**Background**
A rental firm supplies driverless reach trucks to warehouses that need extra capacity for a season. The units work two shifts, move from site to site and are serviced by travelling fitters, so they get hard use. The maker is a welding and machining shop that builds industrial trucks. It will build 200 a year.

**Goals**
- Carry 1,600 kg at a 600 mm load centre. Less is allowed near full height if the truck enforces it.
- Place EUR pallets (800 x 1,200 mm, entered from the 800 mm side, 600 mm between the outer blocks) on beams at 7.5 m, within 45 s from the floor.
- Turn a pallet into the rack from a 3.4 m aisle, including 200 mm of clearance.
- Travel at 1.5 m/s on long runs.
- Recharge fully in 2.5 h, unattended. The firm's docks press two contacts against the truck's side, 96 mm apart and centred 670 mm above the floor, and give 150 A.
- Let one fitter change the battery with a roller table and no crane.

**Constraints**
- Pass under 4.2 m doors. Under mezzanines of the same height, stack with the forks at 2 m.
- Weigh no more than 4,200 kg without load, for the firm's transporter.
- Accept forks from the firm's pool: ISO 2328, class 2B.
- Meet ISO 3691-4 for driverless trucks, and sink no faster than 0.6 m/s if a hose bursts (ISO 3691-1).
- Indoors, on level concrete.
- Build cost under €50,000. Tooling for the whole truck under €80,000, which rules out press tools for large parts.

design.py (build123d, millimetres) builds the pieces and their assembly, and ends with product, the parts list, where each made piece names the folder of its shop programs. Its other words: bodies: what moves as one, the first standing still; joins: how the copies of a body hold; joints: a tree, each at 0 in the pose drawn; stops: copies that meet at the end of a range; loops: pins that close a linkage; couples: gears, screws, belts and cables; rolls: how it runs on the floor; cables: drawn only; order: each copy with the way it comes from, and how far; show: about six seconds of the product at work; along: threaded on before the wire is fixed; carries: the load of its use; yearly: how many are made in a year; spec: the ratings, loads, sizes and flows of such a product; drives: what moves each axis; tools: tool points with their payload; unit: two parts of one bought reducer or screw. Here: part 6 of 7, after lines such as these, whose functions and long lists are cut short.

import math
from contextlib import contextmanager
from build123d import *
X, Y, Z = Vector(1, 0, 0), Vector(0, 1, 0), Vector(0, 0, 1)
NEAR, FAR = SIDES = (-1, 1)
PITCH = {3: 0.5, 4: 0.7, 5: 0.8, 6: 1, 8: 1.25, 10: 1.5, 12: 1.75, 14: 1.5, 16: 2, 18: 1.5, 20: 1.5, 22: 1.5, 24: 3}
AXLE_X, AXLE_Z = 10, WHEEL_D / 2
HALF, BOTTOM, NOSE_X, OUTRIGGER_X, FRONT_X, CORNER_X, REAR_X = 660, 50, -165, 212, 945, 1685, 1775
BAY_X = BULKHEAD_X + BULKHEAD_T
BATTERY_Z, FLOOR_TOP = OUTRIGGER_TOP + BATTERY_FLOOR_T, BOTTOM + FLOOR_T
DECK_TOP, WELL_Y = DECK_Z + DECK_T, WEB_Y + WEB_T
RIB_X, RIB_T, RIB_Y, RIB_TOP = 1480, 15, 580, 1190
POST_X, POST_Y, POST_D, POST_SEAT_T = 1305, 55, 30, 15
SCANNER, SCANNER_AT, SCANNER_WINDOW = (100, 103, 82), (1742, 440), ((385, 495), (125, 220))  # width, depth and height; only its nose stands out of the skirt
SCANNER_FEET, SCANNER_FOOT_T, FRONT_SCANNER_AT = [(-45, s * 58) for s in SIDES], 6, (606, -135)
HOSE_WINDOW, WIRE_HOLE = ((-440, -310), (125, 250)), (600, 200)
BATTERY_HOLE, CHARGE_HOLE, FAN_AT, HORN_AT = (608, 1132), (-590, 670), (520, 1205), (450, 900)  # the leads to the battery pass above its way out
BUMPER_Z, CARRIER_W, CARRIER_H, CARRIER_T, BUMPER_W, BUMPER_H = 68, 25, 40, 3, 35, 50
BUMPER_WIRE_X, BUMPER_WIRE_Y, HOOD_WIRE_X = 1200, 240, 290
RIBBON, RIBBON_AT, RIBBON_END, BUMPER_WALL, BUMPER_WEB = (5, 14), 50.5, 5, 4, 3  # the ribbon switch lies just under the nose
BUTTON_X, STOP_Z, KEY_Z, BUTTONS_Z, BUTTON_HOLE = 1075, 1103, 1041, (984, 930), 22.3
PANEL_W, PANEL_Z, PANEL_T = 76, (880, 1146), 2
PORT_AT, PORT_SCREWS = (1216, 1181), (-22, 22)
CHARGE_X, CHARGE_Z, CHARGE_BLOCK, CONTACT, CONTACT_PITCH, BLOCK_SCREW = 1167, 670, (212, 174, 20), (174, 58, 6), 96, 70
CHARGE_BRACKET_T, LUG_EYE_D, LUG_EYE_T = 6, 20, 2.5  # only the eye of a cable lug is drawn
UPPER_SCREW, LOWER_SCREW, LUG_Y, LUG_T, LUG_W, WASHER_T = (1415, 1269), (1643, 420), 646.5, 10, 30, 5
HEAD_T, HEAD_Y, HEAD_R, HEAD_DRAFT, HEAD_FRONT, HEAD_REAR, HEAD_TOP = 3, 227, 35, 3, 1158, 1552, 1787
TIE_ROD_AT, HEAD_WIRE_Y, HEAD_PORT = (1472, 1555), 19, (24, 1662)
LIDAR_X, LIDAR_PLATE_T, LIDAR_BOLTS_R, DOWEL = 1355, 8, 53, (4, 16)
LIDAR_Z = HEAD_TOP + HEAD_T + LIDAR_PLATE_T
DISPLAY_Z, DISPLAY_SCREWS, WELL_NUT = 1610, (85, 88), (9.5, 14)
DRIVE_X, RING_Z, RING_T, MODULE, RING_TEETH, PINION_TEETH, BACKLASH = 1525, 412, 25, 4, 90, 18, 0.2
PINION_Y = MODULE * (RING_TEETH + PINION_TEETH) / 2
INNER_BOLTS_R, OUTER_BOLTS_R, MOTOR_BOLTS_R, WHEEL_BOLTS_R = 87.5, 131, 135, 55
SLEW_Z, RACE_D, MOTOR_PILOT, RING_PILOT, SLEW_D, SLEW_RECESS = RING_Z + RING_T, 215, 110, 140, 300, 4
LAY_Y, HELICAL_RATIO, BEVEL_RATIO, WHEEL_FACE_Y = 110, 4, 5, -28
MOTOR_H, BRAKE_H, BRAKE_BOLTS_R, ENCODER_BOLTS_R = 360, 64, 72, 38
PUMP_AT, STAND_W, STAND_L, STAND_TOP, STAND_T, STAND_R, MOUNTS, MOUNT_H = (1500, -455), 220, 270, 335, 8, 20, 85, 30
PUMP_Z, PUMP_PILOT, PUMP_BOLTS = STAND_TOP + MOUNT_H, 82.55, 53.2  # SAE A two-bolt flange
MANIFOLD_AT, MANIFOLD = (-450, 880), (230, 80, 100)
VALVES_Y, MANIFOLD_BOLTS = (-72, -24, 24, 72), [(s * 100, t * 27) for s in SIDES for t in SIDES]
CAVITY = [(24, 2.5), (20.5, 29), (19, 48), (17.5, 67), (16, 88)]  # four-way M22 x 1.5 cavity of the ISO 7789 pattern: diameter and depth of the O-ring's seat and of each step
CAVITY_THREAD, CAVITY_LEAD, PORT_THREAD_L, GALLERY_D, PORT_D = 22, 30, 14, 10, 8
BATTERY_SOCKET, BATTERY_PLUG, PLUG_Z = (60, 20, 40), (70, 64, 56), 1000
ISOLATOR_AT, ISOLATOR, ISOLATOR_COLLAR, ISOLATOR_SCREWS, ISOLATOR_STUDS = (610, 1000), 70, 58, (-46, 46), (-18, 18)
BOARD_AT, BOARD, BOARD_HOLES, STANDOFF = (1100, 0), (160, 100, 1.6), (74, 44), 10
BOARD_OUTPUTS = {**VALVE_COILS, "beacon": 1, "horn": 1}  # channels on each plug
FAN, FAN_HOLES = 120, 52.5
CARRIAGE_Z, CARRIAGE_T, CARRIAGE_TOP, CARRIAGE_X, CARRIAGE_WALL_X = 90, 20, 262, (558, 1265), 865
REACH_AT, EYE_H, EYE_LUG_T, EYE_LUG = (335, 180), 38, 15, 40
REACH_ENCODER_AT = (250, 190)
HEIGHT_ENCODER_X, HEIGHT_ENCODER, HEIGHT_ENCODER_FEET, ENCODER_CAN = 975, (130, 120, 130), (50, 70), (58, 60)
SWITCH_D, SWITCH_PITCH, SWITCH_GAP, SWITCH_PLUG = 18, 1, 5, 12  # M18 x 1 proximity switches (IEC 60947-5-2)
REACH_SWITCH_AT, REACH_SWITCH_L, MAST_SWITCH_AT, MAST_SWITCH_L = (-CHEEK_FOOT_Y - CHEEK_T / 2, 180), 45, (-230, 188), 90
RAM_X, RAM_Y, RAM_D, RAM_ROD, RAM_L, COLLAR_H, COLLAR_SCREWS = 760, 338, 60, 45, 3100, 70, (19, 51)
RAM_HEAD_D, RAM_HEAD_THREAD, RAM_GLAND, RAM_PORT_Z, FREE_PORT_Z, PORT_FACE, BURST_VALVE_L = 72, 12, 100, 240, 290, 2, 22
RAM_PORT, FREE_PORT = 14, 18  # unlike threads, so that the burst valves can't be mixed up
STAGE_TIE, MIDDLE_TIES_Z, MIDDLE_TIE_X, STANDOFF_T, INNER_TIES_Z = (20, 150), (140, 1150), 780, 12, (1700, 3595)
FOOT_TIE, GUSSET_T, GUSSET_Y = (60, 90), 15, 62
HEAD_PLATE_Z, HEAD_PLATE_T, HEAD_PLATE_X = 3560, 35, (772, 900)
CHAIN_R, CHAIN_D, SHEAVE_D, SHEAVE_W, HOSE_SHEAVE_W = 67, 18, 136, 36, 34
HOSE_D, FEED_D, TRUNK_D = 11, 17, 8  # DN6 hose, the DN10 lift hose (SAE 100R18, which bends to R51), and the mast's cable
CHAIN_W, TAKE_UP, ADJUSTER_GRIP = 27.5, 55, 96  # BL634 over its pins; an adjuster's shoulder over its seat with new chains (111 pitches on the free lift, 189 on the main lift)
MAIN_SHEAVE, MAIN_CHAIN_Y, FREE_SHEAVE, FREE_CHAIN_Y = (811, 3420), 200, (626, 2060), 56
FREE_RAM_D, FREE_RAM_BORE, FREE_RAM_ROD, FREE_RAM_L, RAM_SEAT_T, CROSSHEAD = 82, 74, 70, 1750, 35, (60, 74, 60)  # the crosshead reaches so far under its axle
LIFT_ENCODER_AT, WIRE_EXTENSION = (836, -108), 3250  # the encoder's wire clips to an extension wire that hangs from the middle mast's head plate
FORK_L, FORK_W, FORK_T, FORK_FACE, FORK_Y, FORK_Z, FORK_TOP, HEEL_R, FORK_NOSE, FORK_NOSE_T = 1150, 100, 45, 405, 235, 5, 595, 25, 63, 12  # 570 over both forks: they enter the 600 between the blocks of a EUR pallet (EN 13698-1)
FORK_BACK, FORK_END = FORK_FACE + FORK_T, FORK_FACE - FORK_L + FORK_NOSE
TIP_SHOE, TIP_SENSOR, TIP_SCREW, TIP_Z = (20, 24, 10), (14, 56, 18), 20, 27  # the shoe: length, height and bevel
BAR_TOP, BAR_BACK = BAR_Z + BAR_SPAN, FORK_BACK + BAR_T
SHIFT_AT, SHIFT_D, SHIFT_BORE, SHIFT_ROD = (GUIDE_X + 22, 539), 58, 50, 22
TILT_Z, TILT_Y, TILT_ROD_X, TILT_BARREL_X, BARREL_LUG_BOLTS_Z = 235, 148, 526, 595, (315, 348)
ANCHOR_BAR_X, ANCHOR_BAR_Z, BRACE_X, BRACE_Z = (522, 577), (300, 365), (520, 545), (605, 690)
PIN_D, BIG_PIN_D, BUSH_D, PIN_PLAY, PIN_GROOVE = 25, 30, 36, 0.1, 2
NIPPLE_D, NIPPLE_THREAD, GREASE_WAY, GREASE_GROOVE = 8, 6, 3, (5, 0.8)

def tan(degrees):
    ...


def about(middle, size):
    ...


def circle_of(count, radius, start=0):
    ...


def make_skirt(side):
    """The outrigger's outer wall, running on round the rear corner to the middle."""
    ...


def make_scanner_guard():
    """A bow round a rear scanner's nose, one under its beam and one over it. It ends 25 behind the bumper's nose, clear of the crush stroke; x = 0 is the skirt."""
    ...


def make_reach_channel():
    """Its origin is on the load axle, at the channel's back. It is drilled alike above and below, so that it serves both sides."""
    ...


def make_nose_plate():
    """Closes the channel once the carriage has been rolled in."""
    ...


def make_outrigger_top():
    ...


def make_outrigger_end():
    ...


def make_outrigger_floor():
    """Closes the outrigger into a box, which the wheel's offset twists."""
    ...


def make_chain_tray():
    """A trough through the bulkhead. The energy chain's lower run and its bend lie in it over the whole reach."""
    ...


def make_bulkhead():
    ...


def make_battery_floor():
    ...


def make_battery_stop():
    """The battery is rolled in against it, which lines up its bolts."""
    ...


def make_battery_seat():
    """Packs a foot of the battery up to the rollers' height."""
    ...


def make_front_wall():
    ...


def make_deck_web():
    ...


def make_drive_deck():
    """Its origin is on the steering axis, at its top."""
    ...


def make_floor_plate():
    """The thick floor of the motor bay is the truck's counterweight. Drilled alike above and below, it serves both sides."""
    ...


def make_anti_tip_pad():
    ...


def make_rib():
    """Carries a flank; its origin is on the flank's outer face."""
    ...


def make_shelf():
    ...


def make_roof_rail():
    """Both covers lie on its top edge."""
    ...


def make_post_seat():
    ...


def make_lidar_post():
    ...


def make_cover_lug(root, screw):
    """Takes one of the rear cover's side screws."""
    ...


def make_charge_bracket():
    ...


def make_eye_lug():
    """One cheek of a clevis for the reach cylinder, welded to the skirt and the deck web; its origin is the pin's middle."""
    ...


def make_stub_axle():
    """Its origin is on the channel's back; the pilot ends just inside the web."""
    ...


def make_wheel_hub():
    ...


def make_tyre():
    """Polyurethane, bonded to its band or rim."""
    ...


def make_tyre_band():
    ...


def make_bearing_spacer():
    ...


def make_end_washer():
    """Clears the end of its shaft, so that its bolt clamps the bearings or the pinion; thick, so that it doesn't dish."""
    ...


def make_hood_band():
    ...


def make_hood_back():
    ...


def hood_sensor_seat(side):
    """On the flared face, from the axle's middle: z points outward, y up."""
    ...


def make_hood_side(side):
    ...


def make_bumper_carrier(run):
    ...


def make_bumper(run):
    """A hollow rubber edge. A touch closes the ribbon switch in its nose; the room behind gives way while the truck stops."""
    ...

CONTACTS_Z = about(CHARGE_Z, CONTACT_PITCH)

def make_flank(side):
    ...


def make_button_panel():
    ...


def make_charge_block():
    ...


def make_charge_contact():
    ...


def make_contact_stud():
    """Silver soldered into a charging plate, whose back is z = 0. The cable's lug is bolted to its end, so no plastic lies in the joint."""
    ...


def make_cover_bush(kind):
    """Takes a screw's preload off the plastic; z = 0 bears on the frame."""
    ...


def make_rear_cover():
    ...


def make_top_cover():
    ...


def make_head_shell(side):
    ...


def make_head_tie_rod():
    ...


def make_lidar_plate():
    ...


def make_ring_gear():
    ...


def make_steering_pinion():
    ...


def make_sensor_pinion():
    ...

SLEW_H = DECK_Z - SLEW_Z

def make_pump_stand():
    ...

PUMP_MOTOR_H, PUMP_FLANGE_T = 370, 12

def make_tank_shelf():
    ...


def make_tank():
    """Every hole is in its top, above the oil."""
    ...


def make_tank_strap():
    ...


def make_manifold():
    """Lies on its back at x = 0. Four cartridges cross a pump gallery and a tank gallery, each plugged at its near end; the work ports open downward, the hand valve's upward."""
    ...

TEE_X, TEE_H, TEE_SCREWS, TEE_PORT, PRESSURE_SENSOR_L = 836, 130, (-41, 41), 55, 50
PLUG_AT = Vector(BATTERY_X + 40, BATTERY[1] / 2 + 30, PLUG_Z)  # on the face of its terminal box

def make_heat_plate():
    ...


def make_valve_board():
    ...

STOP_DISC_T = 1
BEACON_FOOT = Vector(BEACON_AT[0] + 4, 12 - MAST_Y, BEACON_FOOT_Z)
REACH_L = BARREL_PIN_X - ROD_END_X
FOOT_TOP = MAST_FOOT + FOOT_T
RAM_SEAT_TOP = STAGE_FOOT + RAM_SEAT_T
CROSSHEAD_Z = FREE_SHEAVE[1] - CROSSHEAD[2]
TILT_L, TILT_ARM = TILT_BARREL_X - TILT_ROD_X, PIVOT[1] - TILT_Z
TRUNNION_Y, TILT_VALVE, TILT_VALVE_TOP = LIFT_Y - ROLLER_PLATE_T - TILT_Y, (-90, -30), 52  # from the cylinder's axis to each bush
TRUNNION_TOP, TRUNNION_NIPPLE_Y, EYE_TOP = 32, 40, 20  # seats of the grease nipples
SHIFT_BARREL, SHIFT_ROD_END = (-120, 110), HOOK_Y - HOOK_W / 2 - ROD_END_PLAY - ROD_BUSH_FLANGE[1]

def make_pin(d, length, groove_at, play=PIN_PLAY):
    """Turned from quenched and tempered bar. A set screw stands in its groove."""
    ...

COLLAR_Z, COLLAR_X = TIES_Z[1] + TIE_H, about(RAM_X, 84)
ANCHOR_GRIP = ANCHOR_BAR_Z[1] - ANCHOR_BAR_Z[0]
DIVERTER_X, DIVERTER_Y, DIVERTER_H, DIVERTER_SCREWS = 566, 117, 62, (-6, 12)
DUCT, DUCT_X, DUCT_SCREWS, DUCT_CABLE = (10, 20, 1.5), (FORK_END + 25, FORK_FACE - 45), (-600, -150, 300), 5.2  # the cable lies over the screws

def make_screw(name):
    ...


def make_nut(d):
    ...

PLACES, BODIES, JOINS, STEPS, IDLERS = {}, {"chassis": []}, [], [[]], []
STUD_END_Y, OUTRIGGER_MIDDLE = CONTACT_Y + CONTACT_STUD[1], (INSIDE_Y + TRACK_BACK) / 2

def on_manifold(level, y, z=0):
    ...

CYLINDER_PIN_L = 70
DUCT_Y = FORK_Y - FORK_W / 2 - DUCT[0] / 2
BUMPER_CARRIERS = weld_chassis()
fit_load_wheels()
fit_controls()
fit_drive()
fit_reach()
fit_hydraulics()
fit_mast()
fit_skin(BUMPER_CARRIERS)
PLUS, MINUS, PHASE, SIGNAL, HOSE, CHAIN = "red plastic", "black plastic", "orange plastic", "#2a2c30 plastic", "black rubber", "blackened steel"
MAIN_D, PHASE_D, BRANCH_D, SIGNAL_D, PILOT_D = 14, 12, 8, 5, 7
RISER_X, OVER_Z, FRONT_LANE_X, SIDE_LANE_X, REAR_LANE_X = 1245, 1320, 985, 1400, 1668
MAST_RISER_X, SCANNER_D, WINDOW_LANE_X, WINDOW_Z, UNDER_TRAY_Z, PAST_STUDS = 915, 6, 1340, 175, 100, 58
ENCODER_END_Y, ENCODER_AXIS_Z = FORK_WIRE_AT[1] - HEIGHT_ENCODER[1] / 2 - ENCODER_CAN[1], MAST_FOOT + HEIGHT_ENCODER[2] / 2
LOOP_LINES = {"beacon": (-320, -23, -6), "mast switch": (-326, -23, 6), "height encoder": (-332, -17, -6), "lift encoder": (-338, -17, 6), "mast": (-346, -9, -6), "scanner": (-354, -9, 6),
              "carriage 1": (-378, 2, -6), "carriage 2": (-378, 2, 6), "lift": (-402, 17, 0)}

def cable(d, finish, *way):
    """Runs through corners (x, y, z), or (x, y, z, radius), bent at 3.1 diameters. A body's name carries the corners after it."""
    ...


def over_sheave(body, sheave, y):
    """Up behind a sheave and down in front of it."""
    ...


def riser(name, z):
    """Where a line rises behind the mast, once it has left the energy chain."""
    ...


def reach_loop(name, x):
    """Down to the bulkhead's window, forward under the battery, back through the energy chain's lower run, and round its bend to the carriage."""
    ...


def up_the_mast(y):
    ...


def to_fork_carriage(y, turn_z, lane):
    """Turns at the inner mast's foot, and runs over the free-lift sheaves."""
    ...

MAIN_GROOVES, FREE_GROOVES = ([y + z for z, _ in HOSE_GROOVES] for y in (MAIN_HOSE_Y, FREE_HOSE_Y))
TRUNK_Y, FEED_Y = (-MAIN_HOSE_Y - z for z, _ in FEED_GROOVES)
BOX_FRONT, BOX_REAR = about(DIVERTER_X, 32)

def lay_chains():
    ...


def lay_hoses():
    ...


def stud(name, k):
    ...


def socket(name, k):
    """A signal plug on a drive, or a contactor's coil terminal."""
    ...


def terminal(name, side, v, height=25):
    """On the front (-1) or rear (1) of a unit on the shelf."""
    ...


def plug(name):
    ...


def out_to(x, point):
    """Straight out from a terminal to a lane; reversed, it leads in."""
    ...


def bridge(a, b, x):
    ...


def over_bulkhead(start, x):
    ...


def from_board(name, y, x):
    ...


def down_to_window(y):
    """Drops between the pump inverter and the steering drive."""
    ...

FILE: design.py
def lay_power():
    fuse, main, charge, traction, steering, pump = "Fuse holder", "Main contactor", "Charge contactor", "Traction inverter", "Steering drive", "Pump inverter"
    key, y, (low, high) = "Key contactor", BATTERY_HOLE[0] - 4, about(BATTERY_HOLE[1], MAIN_D + 2)
    (minus, plus), top = about(PLUG_AT.X, 30), PLUG_Z + BATTERY_PLUG[2] / 2
    outlet, inlet = (Vector(BAY_X + ISOLATOR / 2, ISOLATOR_AT[0] - ISOLATOR / 2 - 10, ISOLATOR_AT[1] + v) for v in ISOLATOR_STUDS)
    cable(MAIN_D, PLUS, (plus, y, top), (plus, y, low), (1342, y, low), (1342, inlet.Y - 55, low), inlet - Y * 55, inlet)
    cable(MAIN_D, PLUS, outlet, outlet - Y * 100, (1400, stud(fuse, 1).Y, outlet.Z), *out_to(1400, stud(fuse, 1))[::-1])
    cable(MAIN_D, MINUS, (minus, y, top), (minus, y, high), (1362, y, high), (1362, 450, high), (1470, 380, 1060), *out_to(1470, stud(traction, 1))[::-1])
    for d, x, finish, links in ((MAIN_D, 1432, PLUS, [((fuse, 0), (main, 0)), ((main, 1), (traction, 0)), ((traction, 0), (pump, 0))]), (MAIN_D, 1432, MINUS, [((traction, 1), (pump, 1))]),
                                (BRANCH_D, 1410, PLUS, [((traction, 0), ("Steering fuse", 0)), (("Steering fuse", 1), (steering, 0)), ((fuse, 0), ("Control fuse", 0))]),
                                (BRANCH_D, 1410, MINUS, [((traction, 1), (steering, 1))]),
                                (PHASE_D, 1495, PLUS, [((charge, 0), ("Charge fuse", 1))]), (PHASE_D, 1428, PLUS, [(("Charge fuse", 0), (fuse, 0))]), (PHASE_D, 1428, MINUS, [((charge, 2), (pump, 1))])):
        for a, b in links:
            cable(d, finish, *bridge(stud(*a), stud(*b), x))
    for finish, s, z, end in zip((MINUS, PLUS), SIDES, CONTACTS_Z, (stud(charge, 3), stud(charge, 1))):
        y, level, x, lug = CHARGE_HOLE[0] + 6, CHARGE_HOLE[1] + s * 14, 1440 - s * 12, Vector(CHARGE_X + LUG_EYE_D / 2, STUD_END_Y + LUG_EYE_T / 2, z)
        cable(PHASE_D, finish, lug, lug + X * 24, (CHARGE_X + 83, y, level), (x, y, level), (x, y, 980), *out_to(x, end)[::-1])
    for name, d, pitch, (x, y, z) in ((traction, PHASE_D, 30, (DRIVE_X + 127, 0, DECK_TOP + MOTOR_H - 90)), (pump, PHASE_D, 30, (PUMP_AT[0] + 122, PUMP_AT[1], PUMP_Z + PUMP_MOTOR_H - 90)),
                                      (steering, 7, 20, (DRIVE_X, -PINION_Y, DECK_TOP + 300))):
        for k in range(3):
            start, lane = stud(name, 2 + k), y + (k - 1) * pitch
            cable(d, PHASE, *out_to(start.X + 40, start), (x, lane, start.Z), (x, lane, z))
    for finish, v, end in ((PLUS, -20, stud(key, 0)), (MINUS, -45, stud(traction, 1))):
        cable(SIGNAL_D, finish, *over_bulkhead(terminal("Converter", 1, v), 1415), *out_to(1415, end)[::-1])
    cable(SIGNAL_D, PLUS, *bridge(stud("Control fuse", 1), stud(key, 1), 1396))
    cable(SIGNAL_D, PLUS, *bridge(stud(key, 0), socket(traction, 1), 1402))  # the key line runs on to the other drives in their bus cable
    cable(SIGNAL_D, MINUS, *bridge(socket(key, 0), stud(traction, 1), 1400))
    back = Vector(BUTTON_X, 48 - HALF - PANEL_T, KEY_Z)
    for s, end in zip(SIDES, (stud(key, 1), socket(key, 0) + Y * 40)):  # out to the key switch, and back to the coil
        start, z = back + X * (6 * s), OVER_Z - 14 + 3 * s
        cable(SIGNAL_D, PLUS, start, start + Y * 40, (start.X, start.Y + 40, 1250), (1140, -530, 1250 + 6 * s), (1140, 110, 1270 + 3 * s), (RISER_X, 110, z), (1376, 110, z), (1376, end.Y, z), *out_to(1376, end)[::-1])


def lay_controls():
    d, computer, switch, safety, converter = SIGNAL_D, "Navigation computer", "Ethernet switch", "Safety controller", "Converter"
    for k, name in enumerate((safety, switch, computer)):
        cable(d, SIGNAL, *bridge(terminal(converter, -1, 12 * k - 30, 14 + 7 * k), terminal(name, -1, 25, 14 + 7 * k), FRONT_LANE_X))
    cable(d, SIGNAL, *bridge(terminal(computer, -1, 60), terminal(switch, -1, -20), FRONT_LANE_X + 7))
    cable(d, SIGNAL, *bridge(terminal(safety, -1, 45, 32), terminal(switch, -1, 5, 32), FRONT_LANE_X + 14))
    for name, start in (("supply", terminal(converter, -1, 20, 40)), ("computer", terminal(computer, -1, 0, 40)), ("safety", terminal(safety, -1, -70, 40)), ("stop", terminal(safety, -1, -58, 40))):
        end = plug(name)
        cable(d, SIGNAL, *bridge(start, end + Z * 18.4, FRONT_LANE_X - 10), end)
    for name, start, y, end in (("Lidar", terminal(switch, 1, 10), -HEAD_WIRE_Y, [(POST_X, -HEAD_WIRE_Y, 1600), (LIDAR_X, -HEAD_WIRE_Y, 1700), (LIDAR_X, -HEAD_WIRE_Y, LIDAR_Z)]),
                                ("Display", terminal(computer, 1, 80), HEAD_WIRE_Y, [(POST_X, HEAD_WIRE_Y, DISPLAY_Z), (HEAD_REAR + HEAD_T, HEAD_WIRE_Y, DISPLAY_Z)])):
        z = OVER_Z + 36 + y / 3
        cable(7, SIGNAL, *out_to(RISER_X, start), (RISER_X, start.Y, z), (RISER_X, y, z), (POST_X, y, z), *end)
    cable(6, SIGNAL, (PORT_AT[0], 28 - HALF, PORT_AT[1]), (PORT_AT[0], -260, PORT_AT[1]), *out_to(PORT_AT[0], terminal(switch, 1, -15))[::-1])
    end = plug("battery")
    cable(d, SIGNAL, PLUG_AT + X * 47, (1200, 572, PLUG_AT.Z), (1200, 572, 1230), (1200, end.Y + 40, 1230), (end.X, end.Y, 1230), end)
    cable(d, SIGNAL, *over_bulkhead(terminal(converter, 1, 45), 1308), (1308, FAN_AT[0] - 80, FAN_AT[1] + 60), (1308, FAN_AT[0] - 80, FAN_AT[1]), (1308, FAN_AT[0] - FAN / 2, FAN_AT[1]))
    cable(d, SIGNAL, *from_board("horn", HORN_AT[0], 1350), (1350, HORN_AT[0], HORN_AT[1] - 65), (BAY_X + 32, HORN_AT[0], HORN_AT[1] - 65))
    for k, (name, y) in enumerate(zip(BOARD_OUTPUTS, VALVES_Y)):
        coil = on_manifold(MANIFOLD[2] + 47, y, 26)
        cable(d, SIGNAL, *from_board(name, -130 + 7 * k, 1452), (1452, -130 + 7 * k, 1000 + 8 * k), (1452, coil.Y, 1000 + 8 * k), coil + Z * 40, coil)

    traction, steering, pump = "Traction inverter", "Steering drive", "Pump inverter"
    cable(d, SIGNAL, *from_board("drives", -250, 1405), *out_to(1405, socket(pump, 3))[::-1])
    for a, b in (((pump, 2), (steering, 0)), ((steering, 2), (traction, 0))):
        cable(d, SIGNAL, *bridge(socket(*a), socket(*b), 1395))
    top = DECK_TOP + MOTOR_H + BRAKE_H
    for start, (x, y, z) in ((socket(traction, 2), (DRIVE_X, -12, top + 38)), (socket(steering, 1), (DRIVE_X + 28, -PINION_Y - 10, DECK_TOP + 300)), (socket(steering, 3), (DRIVE_X, PINION_Y - 14, DECK_TOP + 52))):
        cable(6, SIGNAL, *out_to(1410, start), (x, y, start.Z), (x, y, z))

def lay_safety_circuit():
    d, safety = SIGNAL_D, "Safety controller"
    for k, (s, z) in enumerate([(NEAR, z) for z in (STOP_Z, KEY_Z, *BUTTONS_Z)] + [(FAR, STOP_Z)]):
        back, lane, end = s * (HALF - 48 + (PANEL_T if s == NEAR else 0) + STOP_DISC_T * (z == STOP_Z)), s * (594 - 7 * k), terminal(safety, -1, 10 * k - 40, 55)
        cable(d, SIGNAL, (BUTTON_X, back, z), (BUTTON_X, lane, z), (1010, lane, 1240 + 7 * k), (1010, end.Y, 1240 + 7 * k), *out_to(1010, end)[::-1])
    ports = (terminal(safety, 1, 9 * k - 68) for k in range(16))
    for name, k in (("Charge contactor", 0), ("Pump inverter", 0), ("Steering drive", 4), ("Traction inverter", 3), ("Main contactor", 0)):
        end = socket(name, k)
        cable(d, SIGNAL, *over_bulkhead(next(ports), 1412), (1412, end.Y, OVER_Z - 40), *out_to(1412, end)[::-1])
    top = DECK_TOP + MOTOR_H + BRAKE_H
    for x, y, z in ((DRIVE_X - 55, 20, top), (DRIVE_X, 12, top + 38)):  # the brake, and the motor's encoder
        cable(6, SIGNAL, *over_bulkhead(next(ports), x), (x, y, 1200), (x, y, z))

    def to_carriage(name, start, z):
        y = LOOP_LINES[name][0]
        return [*over_bulkhead(start, 1412), (1412, y + PAST_STUDS, OVER_Z), *down_to_window(y), *reach_loop(name, WINDOW_LANE_X), riser(name, z)]

    lane, z, upper = -167, FOOT_TOP + 5, [terminal(safety, 1, v, 45) for v in (-63.5, -54.5, -45.5)]
    cable(SCANNER_D, SIGNAL, *to_carriage("scanner", next(ports), 290), (825, riser("scanner", 0).Y, 290), (825, lane, 190), (825, lane, z), (FRONT_SCANNER_AT[0] + SCANNER[1] - SCANNER[0] / 2, lane, z))
    end = Vector(HEIGHT_ENCODER_X, ENCODER_END_Y, ENCODER_AXIS_Z + 12)
    cable(d, SIGNAL, *to_carriage("height encoder", upper[0], 310), (936, -200, 330), (936, -100, 330), (936, -100, end.Z), end - Y * 40, end)
    end = Vector(MIDDLE_TIE_X + STAGE_TIE[0] + SWITCH_GAP + MAST_SWITCH_L + SWITCH_PLUG, *MAST_SWITCH_AT)
    cable(d, SIGNAL, *to_carriage("mast switch", upper[1], 285), (905, -275, 285), (930, -275, end.Z), *out_to(930, end)[::-1])
    end = Vector(CARRIAGE_X[1] + SWITCH_GAP + REACH_SWITCH_L + SWITCH_PLUG, *REACH_SWITCH_AT)
    cable(d, SIGNAL, *over_bulkhead(upper[2], 1350), (1350, upper[2].Y, OVER_Z - 45), (1350, -625, OVER_Z - 45), (1350, -625, end.Z), *out_to(1350, end)[::-1])
    for s in SIDES:
        y, z = s * (SCANNER_AT[1] - 40), FLOOR_TOP + 25
        cable(SCANNER_D, SIGNAL, *over_bulkhead(next(ports), 1560 + s * 8), (REAR_LANE_X, y, 1150), (REAR_LANE_X, y, z), (SCANNER_AT[0] + SCANNER[0] / 2 - SCANNER[1], y, z))
    cable(d, SIGNAL, *over_bulkhead(next(ports), 1540), (REAR_LANE_X, -BUMPER_WIRE_Y, 1100), (REAR_LANE_X, -BUMPER_WIRE_Y, 540), (1745, -BUMPER_WIRE_Y, 515), (1745, -BUMPER_WIRE_Y, BUMPER_Z), (REAR_X + RIBBON_AT, -BUMPER_WIRE_Y, BUMPER_Z))
    for s in SIDES:
        def down(x, y):
            start = next(ports)
            return [*over_bulkhead(start, x), (x, start.Y, OVER_Z - 55), (x, y, OVER_Z - 55), (x, y, WIRE_HOLE[1])]
        y = s * (WIRE_HOLE[0] + 5)
        cable(d, SIGNAL, *down(SIDE_LANE_X - 15 + s * 4, y), (BUMPER_WIRE_X, y, WIRE_HOLE[1]), (BUMPER_WIRE_X, y, BUMPER_Z), (BUMPER_WIRE_X, s * (HALF + RIBBON_AT), BUMPER_Z))
        nose = RIBBON_AT + RIBBON[0] / 2  # a corner's ribbon is looped into the side's, round the mitre
        for z in about(BUMPER_Z, RIBBON[1] / 2):
            mitre_at, leg = Vector(CORNER_X + nose * tan(22.5), s * (HALF + nose), z), nose * tan(22.5) + RIBBON_END
            cable(3, SIGNAL, mitre_at - X * leg, mitre_at, mitre_at + (X - Y * s).normalized() * leg)
        y, seat = s * (WIRE_HOLE[0] - 5), hood_sensor_seat(s)
        end = seat.from_local_coords((0, -10)) + Vector(AXLE_X, 0, AXLE_Z)
        inside = end - seat.z_dir * 13
        cable(4, SIGNAL, *down(SIDE_LANE_X + s * 4, y), (HOOD_WIRE_X, y, WIRE_HOLE[1]), (HOOD_WIRE_X, y, 64), (190, y, 64), (180, inside.Y, 100), inside, end)
    cable(6, SIGNAL, *over_bulkhead(next(ports), DRIVE_X), (DRIVE_X, PINION_Y + 10, 1200), (DRIVE_X, PINION_Y + 10, DECK_TOP + 52))


def lay_mast_cables():
    def to_carriage(name, z):
        y = LOOP_LINES[name][0]
        return [*from_board(name, y + PAST_STUDS, 1412), *down_to_window(y), *reach_loop(name, WINDOW_LANE_X), riser(name, z)]

    d, past_valves, x, y = SIGNAL_D, -314, 1264, -364
    cable(d, SIGNAL, *from_board("reach encoder", past_valves + PAST_STUDS, 1412), *down_to_window(past_valves), (1325, past_valves, 420), (1325, y, 340), (1325, y, 240), (x, y, 240), (x, y, UNDER_TRAY_Z),
          (x, 180, UNDER_TRAY_Z), (x, 180, 205), (x, REACH_ENCODER_AT[0] - 22, 205))
    x, y = LIFT_ENCODER_AT
    cable(d, SIGNAL, *to_carriage("lift encoder", 310), (x - 12, riser("lift encoder", 0).Y, 310), (x - 12, y - 20, 310), (x - 12, y - 20, FOOT_TOP + 72))
    z, sensor = FOOT_TOP + TEE_PORT, 30 + PRESSURE_SENSOR_L  # the bus runs on from the lift's encoder to the pressure sensor and the height encoder
    cable(4, SIGNAL, "reach carriage", (x, y + 32, z), (x, y + 48, z), (807, y + 48, z), (807, sensor + 24, z), (TEE_X, sensor + 24, z), (TEE_X, sensor, z))
    end = Vector(HEIGHT_ENCODER_X, ENCODER_END_Y, ENCODER_AXIS_Z - 12)
    cable(4, SIGNAL, "reach carriage", (x - 12, y + 20, FOOT_TOP + 72), (x - 12, y + 20, 280), (905, y + 20, 280), (905, y + 20, end.Z), (end.X, y + 20, end.Z), end)
    cable(d, SIGNAL, *to_carriage("beacon", 340), (822, BEACON_FOOT.Y, 560), *out_to(822, BEACON_FOOT + (-24, 0, 20))[::-1])
    y = TRUNK_Y
    cable(TRUNK_D, SIGNAL, *to_carriage("mast", 470), (MAST_RISER_X, y, 600), *up_the_mast(y), *to_fork_carriage(y, 320, -FREE_GROOVES[1]))
    k, x, y = "fork carriage", FREE_SHEAVE[0], -FREE_GROOVES[0]
    cable(d, SIGNAL, "inner mast", (x, -FREE_RAM_D / 2, 1600), (x, y, 1600), (x + CHAIN_R, y, 1600), *over_sheave("ram head", FREE_SHEAVE, y), k, (x - CHAIN_R, y, ANCHOR_BAR_Z[1] + DIVERTER_H))
    cable(d, SIGNAL, k, (BOX_FRONT, -85, 369), (526, -85, 369), (526, 85, 369), (BOX_FRONT, 85, 369))
    cable(d, SIGNAL, k, (BOX_REAR, -TILT_Y - 4, 380), (655, -TILT_Y - 4, 380), "near tilt barrel", (655, -TILT_Y - 4, TILT_Z + TILT_VALVE_TOP))
    x, y = BOX_REAR - 5, SHIFT_BARREL[0] + 4
    cable(d, SIGNAL, k, (x, y, ANCHOR_BAR_Z[1] + DIVERTER_H), "tilt frame", (x, y, SHIFT_AT[1]), (SHIFT_AT[0] + SHIFT_D / 2, y, SHIFT_AT[1]))
    for s, y in zip(SIDES, (-120, -105)):
        lane, z = s * DUCT_Y, FORK_Z + FORK_T / 2 + DUCT_CABLE
        heel, tip = FORK_FACE + FORK_T / 2, FORK_END - 9
        cable(d, SIGNAL, k, (BOX_FRONT, y, 396), (heel + 42, y, 396), (heel + 7, y + s * 20, 300), "fork frame", (heel, s * 130, 400), (heel, lane, 380), (heel, lane, z),
              (tip, lane, z), (tip, s * (FORK_Y - TIP_SENSOR[1] / 2), z))


lay_chains()
lay_hoses()
lay_power()
lay_controls()
lay_safety_circuit()
lay_mast_cables()


# ======================================================================== materials, finishes and bought parts

S355, S235, DC01, C45, CRMO, FREE = "structural steel S355", "mild steel S235", "steel DC01", "steel C45", "alloy steel 42CrMo4", "free-cutting steel 11SMnPb30"
IRON, ALU, BRONZE, BRASS = "cast iron", "aluminium 6061-T6", "phosphor bronze", "brass C360"
ABS, POM, HDPE, RUBBER, EPDM, NBR = "ABS", "acetal (POM)", "HDPE", "rubber", "rubber EPDM", "rubber NBR"
GREY, BLACK, WHITE, ZINC, BRIGHT, TYRE, RUBBERY = "#33373e paint", "#1d1f24 paint", "#f0f0ee plastic", "zinc steel", "steel", "#a8592e plastic", "black rubber"


def made(name, material, finish):
    return name, {"folder": name.lower().replace(" ", "_").replace("-", "_"), "material": material, "finish": finish}


def bought(name, sold_as, finish, grams, **more):
    return name, {"bought": sold_as, "finish": finish, "grams": grams, **more}


def threads(d, spots, start, end, male=False, pitch=None):
    """A bought part's threads along its z."""
    return [{"male": male, "d": d, "pitch": pitch or PITCH[d], "from": [u, v, start], "to": [u, v, end]} for u, v in spots]


def thread_along(d, mouth, depth):
    """A tapped hole in a bought part's side."""
    return {"male": False, "d": d, "pitch": PITCH[d], "from": list(mouth), "to": list(Vector(mouth) + depth)}


def port_thread(outside, z, thread):
    return thread_along(thread, (outside / 2 - PORT_FACE, 0, z), -X * 13)


STANDARDS = {"Cap screw": "ISO4762", "Hex bolt": "ISO4017", "Button screw": "ISO7380", "Countersunk screw": "ISO10642", "Set screw": "ISO4026", "Nut": "ISO4032", "Dowel": "ISO2338"}
FASTENERS = {name: f"{STANDARDS[kind]} {size}" for name in PLACES for kind, _, size in [name.rpartition(" ")] if kind in STANDARDS}

PIECES = dict([
    made("Near skirt", S355, GREY),
    made("Far skirt", S355, GREY),
    made("Scanner guard", S355, GREY),
    made("Reach channel", S355, GREY),
    made("Nose plate", S355, GREY),
    made("Outrigger top", S355, GREY),
    made("Outrigger end", S355, GREY),
    made("Outrigger floor", S355, GREY),
    made("Chain tray", S235, GREY),
    made("Bulkhead", S355, GREY),
    made("Battery floor", S355, GREY),
    made("Battery stop", S235, GREY),
    made("Battery seat", S235, ZINC),
    made("Front wall", S355, GREY),
    made("Deck web", S355, GREY),
    made("Drive deck", S355, GREY),
    made("Floor plate", S235, GREY),
    made("Anti-tip pad", C45, ZINC),
    made("Rib", S355, GREY),
    made("Shelf", S235, GREY),
    made("Roof rail", S235, GREY),
    made("Post seat", S235, GREY),
    made("Lidar post", S235, GREY),
    made("Upper cover lug", S235, GREY),
    made("Lower cover lug", S235, GREY),
    made("Charge bracket", S235, GREY),
    made("Eye lug", S355, GREY),
    made("Stub axle", CRMO, BRIGHT),
    made("Wheel hub", IRON, GREY),
    made("Bearing spacer", FREE, ZINC),
    made("End washer", FREE, ZINC),
    made("Hood band", S235, GREY),
    made("Hood back", S235, GREY),
    made("Near hood side", S235, GREY),
    made("Far hood side", S235, GREY),
    made("Side bumper carrier", S235, GREY),
    made("Corner bumper carrier", S235, GREY),
    made("Rear bumper carrier", S235, GREY),
    made("Side bumper", EPDM, RUBBERY),
    made("Corner bumper", EPDM, RUBBERY),
    made("Rear bumper", EPDM, RUBBERY),
    made("Near flank", DC01, GREY),
    made("Far flank", DC01, GREY),
    made("Button panel", DC01, GREY),
    made("Charge block", POM, "black plastic"),
    made("Charge contact", BRONZE, "#b39b7a"),
    made("Contact stud", BRASS, "brass"),
    made("Rear cover", ABS, WHITE),
    made("Top cover", ABS, WHITE),
    made("Near head shell", ABS, WHITE),
    made("Far head shell", ABS, WHITE),
    made("Roof bush", FREE, ZINC),
    made("Side bush", FREE, ZINC),
    made("Head bush", FREE, ZINC),
    made("Block bush", FREE, ZINC),
    made("Head tie rod", ALU, "aluminium"),
    made("Lidar plate", ALU, "black anodised aluminium"),
    made("Ring gear", CRMO, BRIGHT),
    made("Steering pinion", CRMO, BRIGHT),
    made("Sensor pinion", POM, "white plastic"),
    made("Pump stand", S235, GREY),
    made("Tank shelf", S235, GREY),
    made("Tank", HDPE, "#e8e4d4 plastic"),
    made("Tank strap", DC01, ZINC),
    made("Manifold", ALU, "aluminium"),
    made("Heat plate", ALU, "aluminium"),
    made("Valve board", "FR4", "green"),
    made("Cylinder pin", CRMO, BRIGHT),
    made("Pivot pin", CRMO, BRIGHT),
    made("Rod bush", CRMO, BRIGHT),
    made("Sheave pin", CRMO, BRIGHT),
    made("Near cheek", S355, BLACK),
    made("Far cheek", S355, BLACK),
    made("Carriage floor", S355, BLACK),
    made("Carriage wall", S355, BLACK),
    made("Chain arm", S235, BLACK),
    made("Mast pin", C45, BLACK),
    made("Reach stub", S355, BRIGHT),
    made("Mast stub", S355, BRIGHT),
    made("Thrust pad", BRONZE, "bronze"),
    made("Outer rail", S355, BLACK),
    made("Stage rail", S355, BLACK),
    made("Inner rail", S355, BLACK),
    made("Rail cap", S355, BLACK),
    made("Head pad", POM, "black plastic"),
    made("Rail stop", S355, BLACK),
    made("Tie plate", S355, BLACK),
    made("Beacon tie plate", S355, BLACK),
    made("Top tie plate", S355, BLACK),
    made("Cross bar", S355, BLACK),
    made("Guard bar", S355, BLACK),
    made("Rail strap", S355, BLACK),
    made("Sheave shield", DC01, BLACK),
    made("Beacon bracket", S235, BLACK),
    made("Ram guard", S235, BLACK),
    made("Ram collar", S355, BLACK),
    made("Mast boss", S355, BLACK),
    made("Mast foot", S355, BLACK),
    made("Anchor lug", S355, BLACK),
    made("Tie standoff", S355, BLACK),
    made("Middle tie", S355, BLACK),
    made("Inner tie", S355, BLACK),
    made("Foot tie", S355, BLACK),
    made("Head plate", S355, BLACK),
    made("Head gusset", S355, BLACK),
    made("Head rib", S355, BLACK),
    made("Sheave lug", S355, BLACK),
    made("Keeper tube", S235, ZINC),
    made("Chain sheave", C45, ZINC),
    made("Sheave spacer", FREE, ZINC),
    made("Feed sheave", POM, "black plastic"),
    made("Hose sheave", POM, "black plastic"),
    made("Ram seat", S355, BLACK),
    made("Seat gusset", S355, BLACK),
    made("Ram guide", S355, BLACK),
    made("Crosshead", S355, BLACK),
    made("Chain keeper", S235, BLACK),
    made("Sheave axle", CRMO, BRIGHT),
    made("Roller plate", S355, BLACK),
    made("Anchor bar", S355, BLACK),
    made("Carriage brace", S355, BLACK),
    made("Pivot lug", S355, BLACK),
    made("Pivot bridge", S355, BLACK),
    made("Barrel lug", S355, BLACK),
    made("Tilt arm", S355, BLACK),
    made("Anti-lift catch", S355, BLACK),
    made("Pivot bush", BRONZE, "bronze"),
    made("Rod lug", S355, BLACK),
    made("Guide bar", S355, BLACK),
    made("Kick bar", S355, BLACK),
    made("Wear pad", POM, "black plastic"),
    made("Fork bar", S355, BLACK),
    made("End post", S355, BLACK),
    made("Shift hook", S355, BLACK),
    made("Fork", CRMO, BLACK),
    made("Fork nose", S355, BLACK),
    made("Tip shoe", S355, BLACK),
    made("Fork duct", S235, BLACK),
    made("Fork hook", S355, BLACK),
    made("Backrest bow", S235, BLACK),
    made("Backrest rail", S235, BLACK),
    made("Backrest slat", S235, BLACK),
    bought("Hood sensor", "photoelectric obstacle sensor 24 V 1 W", "black plastic", 90),
    bought("Side ribbon switch", "safety ribbon switch 24 V, 1460 long", RUBBERY, 130),
    bought("Corner ribbon switch", "safety ribbon switch 24 V, 117 long", RUBBERY, 12),
    bought("Rear ribbon switch", "safety ribbon switch 24 V, 1130 long", RUBBERY, 100),
    bought("Wheel bearing inner ring", "ball bearing 6310-2RS 50x110x27", BRIGHT, 430),
    bought("Wheel bearing outer ring", "ball bearing 6310-2RS 50x110x27", BRIGHT, 650),
    bought("Sheave bearing inner ring", "double-row ball bearing 3306-2RS 30x72x30.2", BRIGHT, 200),
    bought("Sheave bearing outer ring", "double-row ball bearing 3306-2RS 30x72x30.2", BRIGHT, 330),
    bought("Reach roller inner ring", "sealed track roller bearing 45x149.5x36", BRIGHT, 800),
    bought("Reach roller", "sealed track roller bearing 45x149.5x36", BRIGHT, 3300),
    bought("Mast roller inner ring", "sealed mast roller bearing 45x121.5x24", BRIGHT, 400),
    bought("Mast roller", "sealed mast roller bearing 45x121.5x24", BRIGHT, 1300),
    bought("Slewing inner ring", "sealed four-point slewing bearing 140x300x44", BRIGHT, 5500),
    bought("Slewing outer ring", "sealed four-point slewing bearing 140x300x44", BRIGHT, 9700, threads=threads(12, circle_of(8, OUTER_BOLTS_R, 22.5), SLEW_H + SLEW_RECESS, 5)),
    bought("Gearbox case", "helical-bevel drive gearbox 20:1, oil filled, taper roller bearings, lip seals", BLACK, 36000, threads=threads(10, circle_of(8, INNER_BOLTS_R), RING_Z, RING_Z - 19)),
    bought("Gearbox input", "helical-bevel drive gearbox 20:1, oil filled, taper roller bearings, lip seals", BRIGHT, 700),
    bought("Gearbox lay shaft", "helical-bevel drive gearbox 20:1, oil filled, taper roller bearings, lip seals", BRIGHT, 5000),
    bought("Gearbox output", "helical-bevel drive gearbox 20:1, oil filled, taper roller bearings, lip seals", BRIGHT, 8000, threads=threads(12, circle_of(5, WHEEL_BOLTS_R), WHEEL_FACE_Y, -10.2)),
    bought("Load tyre", "polyurethane press-on tyre 343x114, 95 Shore A, for 3000 kg", TYRE, 3300),
    bought("Tyre band", "polyurethane press-on tyre 343x114, 95 Shore A, for 3000 kg", BLACK, 4050),
    bought("Drive wheel rim", "polyurethane drive wheel 343x114, five bolts", BLACK, 16000),
    bought("Drive tyre", "polyurethane drive wheel 343x114, five bolts", TYRE, 3300),
    bought("Traction stator", "AC traction motor 48 V 6.5 kW 1860 rpm with winding temperature sensor", BLACK, 36000, threads=threads(8, circle_of(3, BRAKE_BOLTS_R), MOTOR_H, MOTOR_H - 20)),
    bought("Traction rotor", "AC traction motor 48 V 6.5 kW 1860 rpm with winding temperature sensor", BRIGHT, 17000),
    bought("Brake", "spring-applied brake 24 V 50 W 60 N m", ZINC, 7800, threads=threads(4, [(0, s * ENCODER_BOLTS_R) for s in SIDES], BRAKE_H, BRAKE_H - 12)),
    bought("Brake disc", "spring-applied brake 24 V 50 W 60 N m", BRIGHT, 600),
    bought("Motor encoder", "hollow-shaft incremental safety encoder 24 V, 1024 lines, two outputs", "aluminium", 250),
    bought("Steering motor", "servo gearmotor 48 V 750 W with 50:1 planetary gearbox", "aluminium", 10500),
    bought("Steering shaft", "servo gearmotor 48 V 750 W with 50:1 planetary gearbox", BRIGHT, 700, threads=threads(10, [(0, 0)], 0.5, 26)),
    bought("Steering encoder", "absolute multiturn safety encoder 24 V, two outputs", "aluminium", 450),
    bought("Encoder shaft", "absolute multiturn safety encoder 24 V, two outputs", BRIGHT, 90),
    bought("Rubber mount", "rubber-metal mount 40x30 M8", RUBBERY, 90, threads=threads(8, [(0, 0)], 0, -10, male=True) + threads(8, [(0, 0)], MOUNT_H, MOUNT_H - 12)),
    bought("Pump motor", "AC pump motor 48 V 8.6 kW, SAE A flange", BLACK, 48000, threads=threads(10, [(0, s * PUMP_BOLTS) for s in SIDES], 0, 24)),
    bought("Gear pump", "gear pump 14 cm3 210 bar, SAE A flange, with a DN32 inlet tail", "aluminium", 3800),
    bought("Return filter", "tank-top return filter 10 um with bypass", "aluminium", 700),
    bought("Filler cap", "filler breather cap", "red plastic", 120),
    bought("Suction strainer", "tank-top suction pipe DN32 with strainer 125 um for 90 litres a minute, and elbow hose tail", ZINC, 1100),
    bought("Relief valve", "proportional relief cartridge valve 24 V 1 A, 200 bar at most, open without current", "black plastic", 450, threads=threads(CAVITY_THREAD, [(0, 0)], -CAVITY[0][1], -12, male=True)),
    bought("Cartridge valve", "three-position proportional cartridge valve with two coils 24 V 1 A, 210 bar, seated without current", "black plastic", 720, threads=threads(CAVITY_THREAD, [(0, 0)], -CAVITY[0][1], -12, male=True)),
    bought("Supply fitting", "24 degree cone fitting M18x1.5", ZINC, 90, threads=threads(18, [(0, 0)], 0, -11, male=True)),
    bought("Gallery plug", "screw plug DIN 908 M18x1.5 with NBR seal", ZINC, 30, threads=threads(18, [(0, 0)], 0, -12, male=True)),
    bought("Work fitting", "24 degree cone fitting M14x1.5", ZINC, 55, threads=threads(14, [(0, 0)], 0, -11, male=True)),
    bought("Tee block", "lift distributor block 210 bar with a gauge port", ZINC, 1800, threads=[thread_along(14, (0, 30, TEE_PORT), -Y * 13)]),
    bought("Burst valve", "hose-burst and lowering limit valve M18x1.5, 210 bar, pressure compensated, 28 litres a minute out, free in", ZINC, 70, threads=threads(FREE_PORT, [(0, 0)], 0, -11, male=True)),
    bought("Main burst valve", "hose-burst and lowering limit valve M14x1.5, 210 bar, pressure compensated, 14 litres a minute out, free in", ZINC, 60, threads=threads(RAM_PORT, [(0, 0)], 0, -11, male=True)),
    bought("Lowering valve", "emergency lowering needle valve 210 bar for subplate mounting, with hand knob, 1.2 mm orifice and NBR O-rings", "red paint", 600),
    bought("Pressure sensor", "pressure sensor 250 bar, M14x1.5, 24 V CANopen", BRIGHT, 90, threads=threads(14, [(0, 0)], 0, -11, male=True)),
    bought("Battery", "lithium iron phosphate traction battery 51.2 V 300 Ah in a ballasted steel case, with BMS protection, thermistors and fuse", BLACK, 700000),
    bought("Battery plug", "two-pole battery plug 80 V 320 A with handle", "black plastic", 550),
    bought("Isolator", "battery isolator switch 80 V 400 A, load breaking, with lockable handle", "red plastic", 650),
    bought("Roller rail", "steel roller rail 50x25, 1030 long, 600 kg", ZINC, 4000),
    bought("Charge contactor", "two-pole DC contactor 80 V 200 A, coil 24 V", "black plastic", 950),
    bought("Main contactor", "DC safety contactor 80 V 400 A, coil 24 V", "black plastic", 1100),
    bought("Key contactor", "DC contactor 80 V 30 A, coil 48 V", "black plastic", 250),
    bought("Fuse holder", "fuse holder with ANL fuse 80 V 400 A", "black plastic", 300),
    bought("Steering fuse", "fuse holder with bolt-down fuse 80 V 50 A", "black plastic", 120),
    bought("Charge fuse", "fuse holder with bolt-down fuse 80 V 200 A", "black plastic", 120),
    bought("Control fuse", "fuse holder with bolt-down fuse 80 V 15 A", "black plastic", 120),
    bought("Pump inverter", "AC motor inverter 48 V 350 A CANopen with pre-charge and safe torque off", "black plastic", 3900),
    bought("Traction inverter", "AC motor inverter 48 V 350 A CANopen with pre-charge and safe torque off", "black plastic", 3900),
    bought("Steering drive", "servo drive 48 V 50 A CANopen with pre-charge and safe torque off", "black plastic", 1200),
    bought("Navigation computer", "fanless industrial computer 24 V 40 W with Wi-Fi", "aluminium", 2800),
    bought("Ethernet switch", "Ethernet switch 24 V 5 W, 8 ports", "blue plastic", 450),
    bought("Safety controller", "two-channel safety controller 24 V 10 W with 10 A relay outputs, speed monitor, CANopen and Ethernet", "yellow plastic", 1300),
    bought("Converter", "isolated DC converter 48 V to 24 V 20 A with fuses", "aluminium", 1500),
    bought("Standoff", "hexagon spacer M3x10, male and female", "brass", 2, threads=threads(3, [(0, 0)], 0, -6, male=True) + threads(3, [(0, 0)], STANDOFF, STANDOFF - 7)),
    bought("Fan", "fan 24 V 5 W 120x120x25", "black plastic", 180),
    bought("Horn", "disc horn 24 V 1 A", BLACK, 250),
    bought("Safety scanner", "safety laser scanner 275 degrees 24 V 4 W", "yellow plastic", 670),
    bought("Lidar", "navigation lidar 360 degrees 24 V 10 W", "#3a1216 plastic", 800),
    bought("Display", "touch display 10 inch 24 V 8 W", "#c8ccd0 plastic", 900),
    bought("Stop button", "emergency stop switch 22 mm 24 V, two break contacts", "red plastic", 70, threads=threads(22, [(0, 0)], 0, -14, male=True)),
    bought("Key switch", "key switch 22 mm 80 V 2 A, two contacts", "chrome", 70, threads=threads(22, [(0, 0)], 0, -14, male=True)),
    bought("Push button", "push button switch 22 mm 24 V", "chrome", 40, threads=threads(22, [(0, 0)], 0, -14, male=True)),
    bought("Stop disc", "emergency stop legend disc 60 mm", "yellow plastic", 3),
    bought("Panel nut", "panel nut M22x1.5", "black plastic", 3, threads=threads(22, [(0, 0)], 0, 6)),
    bought("Service socket", "flanged Ethernet service socket with cap", GREY, 60),
    bought("Beacon", "flashing beacon 24 V 3 W with LED lamp", "black plastic", 260, threads=threads(8, [(0, 0)], 0, -14, male=True)),
    bought("Beacon lens", "flashing beacon 24 V 3 W with LED lamp", "#dfe2e6 plastic", 60),
    bought("Draw-wire encoder", "draw-wire encoder 3 m, 24 V CANopen", "aluminium", 600),
    bought("Height encoder", "draw-wire safety encoder 10 m, 24 V, two outputs, one CANopen", "aluminium", 3000),
    bought("Pulley bracket", "guide pulley 50 mm for a measuring wire, on a ball bearing", "aluminium", 90),
    bought("Wire pulley", "guide pulley 50 mm for a measuring wire, on a ball bearing", "black plastic", 35),
    *[bought(name, f"inductive safety proximity sensor M18x1, {length} long, 24 V, two outputs, PL d", BRIGHT, grams, threads=threads(SWITCH_D, [(0, 0)], 0, length, male=True, pitch=SWITCH_PITCH))
      for name, length, grams in (("Reach switch", REACH_SWITCH_L, 60), ("Mast switch", MAST_SWITCH_L, 100))],
    bought("Switch nut", "lock nut M18x1", BRIGHT, 8, threads=threads(SWITCH_D, [(0, 0)], 0, 4, pitch=SWITCH_PITCH)),
    bought("Grease nipple", "grease nipple DIN 71412 A M8", ZINC, 3, threads=threads(NIPPLE_D, [(0, 0)], 0, -NIPPLE_THREAD, male=True)),
    bought("Rubber washer", "rubber washer 9x18x5", RUBBERY, 1.5, material=RUBBER),
    bought("Tank well nut", "nitrile rubber well nut M5 with a thick flange and a brass core", RUBBERY, 4, threads=threads(5, [(0, 0)], WASHER_T, -WELL_NUT[1])),
    bought("Tank gasket", "flat gasket 45x62x6, rubber NBR", RUBBERY, 11, material=NBR),
    bought("Well nut", "rubber well nut M5 with a thick flange and a brass core", RUBBERY, 4, threads=threads(5, [(0, 0)], WASHER_T, -WELL_NUT[1])),
    bought("Power grommet", "rubber cable grommet for a 70 mm hole in 20 mm plate", RUBBERY, 25, material=RUBBER),
    bought("Battery grommet", "rubber cable grommet for a 44 mm hole in 20 mm plate", RUBBERY, 15, material=RUBBER),
    bought("Wire grommet", "rubber cable grommet for a 30 mm hole in 20 mm plate", RUBBERY, 9, material=RUBBER),
    bought("Floor grommet", "rubber cable grommet for a 30 mm hole in 8 mm plate", RUBBERY, 6, material=RUBBER),
    bought("Window liner", "rubber edge grommet strip, 480 long", RUBBERY, 45, material=RUBBER),
    bought("Duct grommet", "rubber cable grommet plug for 10x20 tube", RUBBERY, 1.7, material=RUBBER),
    bought("Cable lug", "tinned copper cable lug 50 mm2, M8", "tin", 4),
    bought("Cable sleeve", "rubber cable grommet sleeve 6x10x35", RUBBERY, 2, material=RUBBER),
    bought("Reach barrel", "double-acting hydraulic cylinder 50/32 x 600 with balance valve", BLACK, 8500),
    bought("Reach rod", "double-acting hydraulic cylinder 50/32 x 600 with balance valve", "chrome", 5200, threads=threads(16, [(0, 0)], REACH_L, REACH_L - 34)),
    bought("Main ram barrel", "hydraulic lift cylinder, 45 ram x 2710, cushioned", BLACK, 20000,
           threads=[port_thread(RAM_D, RAM_PORT_Z - FOOT_TOP, RAM_PORT), *[thread_along(10, (0, s * RAM_HEAD_D / 2, COLLAR_Z - FOOT_TOP + z), Y * -s * RAM_HEAD_THREAD) for s in SIDES for z in COLLAR_SCREWS]]),
    bought("Main ram rod", "hydraulic lift cylinder, 45 ram x 2710, cushioned", "chrome", 24000, threads=threads(16, [(0, 0)], HEAD_PLATE_Z - FOOT_TOP, HEAD_PLATE_Z - FOOT_TOP - 32)),
    bought("Free ram barrel", "hydraulic lift cylinder, 70 ram x 1540, with stroke sensor", BLACK, 18000,
           threads=[port_thread(FREE_RAM_D, FREE_PORT_Z - RAM_SEAT_TOP, FREE_PORT), *threads(10, [(0, 0)], 1 - RAM_SEAT_T, 23 - RAM_SEAT_T)]),
    bought("Free ram rod", "hydraulic lift cylinder, 70 ram x 1540, with stroke sensor", "chrome", 22000, threads=threads(24, [(0, 0)], CROSSHEAD_Z - RAM_SEAT_TOP, CROSSHEAD_Z - RAM_SEAT_TOP + 26, male=True)),
    bought("Tilt barrel", "double-acting trunnion cylinder 50/28 x 42 with balance valves, stroke sensor and bushed eye", BLACK, 3200,
           threads=[thread_along(NIPPLE_D, (TRUNNION_TOP, s * TRUNNION_NIPPLE_Y, 0), -X * (NIPPLE_THREAD + 1)) for s in SIDES]),
    bought("Tilt rod", "double-acting trunnion cylinder 50/28 x 42 with balance valves, stroke sensor and bushed eye", "chrome", 1000, threads=[thread_along(NIPPLE_D, (EYE_TOP, 0, TILT_L), -X * (NIPPLE_THREAD + 1))]),
    bought("Shift barrel", "double-acting hydraulic cylinder 50/22 x 150 with stroke sensor", BLACK, 3000),
    bought("Shift rod", "double-acting hydraulic cylinder 50/22 x 150 with stroke sensor", "chrome", 850, threads=threads(12, [(0, 0)], SHIFT_ROD_END, SHIFT_ROD_END - 28)),
    bought("Chain anchor", "leaf chain anchor BL634, M16x99", ZINC, 340, threads=threads(16, [(0, 0)], 0, -ANCHOR_GRIP - 34, male=True)),
    bought("Foot anchor", "leaf chain anchor BL634, M16x124", ZINC, 380, threads=threads(16, [(0, 0)], 0, -FOOT_TIE[1] - 34, male=True)),
    bought("Chain adjuster", "leaf chain anchor BL634, M16x130", ZINC, 390, threads=threads(16, [(0, 0)], 0, -ADJUSTER_GRIP - 34, male=True)),
    bought("Energy chain", "energy chain 57x25 R55, 24 links of 35, with dividers, self-supporting over 1 m", "black plastic", 650),
    bought("Fixed chain bracket", "energy chain end bracket with pins and strain relief comb", "black plastic", 35),
    bought("Moving chain bracket", "energy chain end bracket with bores and strain relief comb", "black plastic", 35),
    bought("Diverter valve", "solenoid diverter valve 6/2, 24 V 1 A 210 bar", ZINC, 1200),
    bought("Junction box", "CANopen sensor junction box 24 V", "black plastic", 220),
    bought("Tip sensor", "fork tip distance sensor 24 V 1 W", BLACK, 45),
    bought("Fork lock", "fork latch M16 with a sprung 13 mm nose, for class 2 bars", BRIGHT, 80, threads=threads(16, [(0, 0)], 0, BAR_TOP - FORK_TOP + 12, male=True)),
    *[(name, {"bought": standard, "finish": ZINC}) for name, standard in FASTENERS.items()],
])


def copies(name, piece=None):
    """All copies of a piece in their places; a fastener is built from its name."""
    if piece is None:
        piece = make_nut(int(name.rpartition("M")[2])) if name.startswith("Nut") else make_screw(FASTENERS[name])
    return [place * piece for place in PLACES[name]]


if __name__ == "__main__":
    assembly = Compound(children=[
        *copies("Near skirt", make_skirt(NEAR)),  # Near skirt
        *copies("Far skirt", make_skirt(FAR)),  # Far skirt
        *copies("Scanner guard", make_scanner_guard()),  # Scanner guard
        *copies("Reach channel", make_reach_channel()),  # Reach channel
        *copies("Nose plate", make_nose_plate()),  # Nose plate
        *copies("Outrigger top", make_outrigger_top()),  # Outrigger top
        *copies("Outrigger end", make_outrigger_end()),  # Outrigger end
        *copies("Outrigger floor", make_outrigger_floor()),  # Outrigger floor
        *copies("Chain tray", make_chain_tray()),  # Chain tray
        *copies("Bulkhead", make_bulkhead()),  # Bulkhead
        *copies("Battery floor", make_battery_floor()),  # Battery floor
        *copies("Battery stop", make_battery_stop()),  # Battery stop
        *copies("Battery seat", make_battery_seat()),  # Battery seat
        *copies("Front wall", make_front_wall()),  # Front wall
        *copies("Deck web", make_deck_web()),  # Deck web
        *copies("Drive deck", make_drive_deck()),  # Drive deck
        *copies("Floor plate", make_floor_plate()),  # Floor plate
        *copies("Anti-tip pad", make_anti_tip_pad()),  # Anti-tip pad
        *copies("Rib", make_rib()),  # Rib
        *copies("Shelf", make_shelf()),  # Shelf
        *copies("Roof rail", make_roof_rail()),  # Roof rail
        *copies("Post seat", make_post_seat()),  # Post seat
        *copies("Lidar post", make_lidar_post()),  # Lidar post
        *copies("Upper cover lug", make_cover_lug(BAY_X, UPPER_SCREW)),  # Upper cover lug

        *copies("Lower cover lug", make_cover_lug(RIB_X + RIB_T / 2, LOWER_SCREW)),  # Lower cover lug
        *copies("Charge bracket", make_charge_bracket()),  # Charge bracket
        *copies("Eye lug", make_eye_lug()),  # Eye lug
        *copies("Stub axle", make_stub_axle()),  # Stub axle
        *copies("Wheel hub", make_wheel_hub()),  # Wheel hub
        *copies("Load tyre", make_tyre()),  # Load tyre
        *copies("Tyre band", make_tyre_band()),  # Tyre band
        *copies("Bearing spacer", make_bearing_spacer()),  # Bearing spacer
        *copies("End washer", make_end_washer()),  # End washer
        *copies("Hood band", make_hood_band()),  # Hood band
        *copies("Hood back", make_hood_back()),  # Hood back
        *copies("Near hood side", make_hood_side(NEAR)),  # Near hood side
        *copies("Far hood side", make_hood_side(FAR)),  # Far hood side
        *copies("Side bumper carrier", make_bumper_carrier("side")),  # Side bumper carrier
        *copies("Corner bumper carrier", make_bumper_carrier("corner")),  # Corner bumper carrier
        *copies("Rear bumper carrier", make_bumper_carrier("rear")),  # Rear bumper carrier
        *copies("Side bumper", make_bumper("side")),  # Side bumper
        *copies("Corner bumper", make_bumper("corner")),  # Corner bumper
        *copies("Rear bumper", make_bumper("rear")),  # Rear bumper
        *copies("Near flank", make_flank(NEAR)),  # Near flank
        *copies("Far flank", make_flank(FAR)),  # Far flank
        *copies("Button panel", make_button_panel()),  # Button panel
        *copies("Charge block", make_charge_block()),  # Charge block
        *copies("Charge contact", make_charge_contact()),  # Charge contact
        *copies("Contact stud", make_contact_stud()),  # Contact stud
        *copies("Rear cover", make_rear_cover()),  # Rear cover
        *copies("Top cover", make_top_cover()),  # Top cover
        *copies("Near head shell", make_head_shell(NEAR)),  # Near head shell
        *copies("Far head shell", make_head_shell(FAR)),  # Far head shell
        *copies("Roof bush", make_cover_bush("Roof")),  # Roof bush
        *copies("Side bush", make_cover_bush("Side")),  # Side bush
        *copies("Head bush", make_cover_bush("Head")),  # Head bush
        *copies("Block bush", make_cover_bush("Block")),  # Block bush
        *copies("Head tie rod", make_head_tie_rod()),  # Head tie rod
        *copies("Lidar plate", make_lidar_plate()),  # Lidar plate
        *copies("Ring gear", make_ring_gear()),  # Ring gear
        *copies("Steering pinion", make_steering_pinion()),  # Steering pinion
        *copies("Sensor pinion", make_sensor_pinion()),  # Sensor pinion
        *copies("Pump stand", make_pump_stand()),  # Pump stand
        *copies("Tank shelf", make_tank_shelf()),  # Tank shelf
        *copies("Tank", make_tank()),  # Tank
        *copies("Tank strap", make_tank_strap()),  # Tank strap
        *copies("Manifold", make_manifold()),  # Manifold
        *copies("Heat plate", make_heat_plate()),  # Heat plate
        *copies("Valve board", make_valve_board()),  # Valve board
        *copies("Cylinder pin", make_pin(PIN_D, CYLINDER_PIN_L, EYE_LUG_T / 2)),  # Cylinder pin
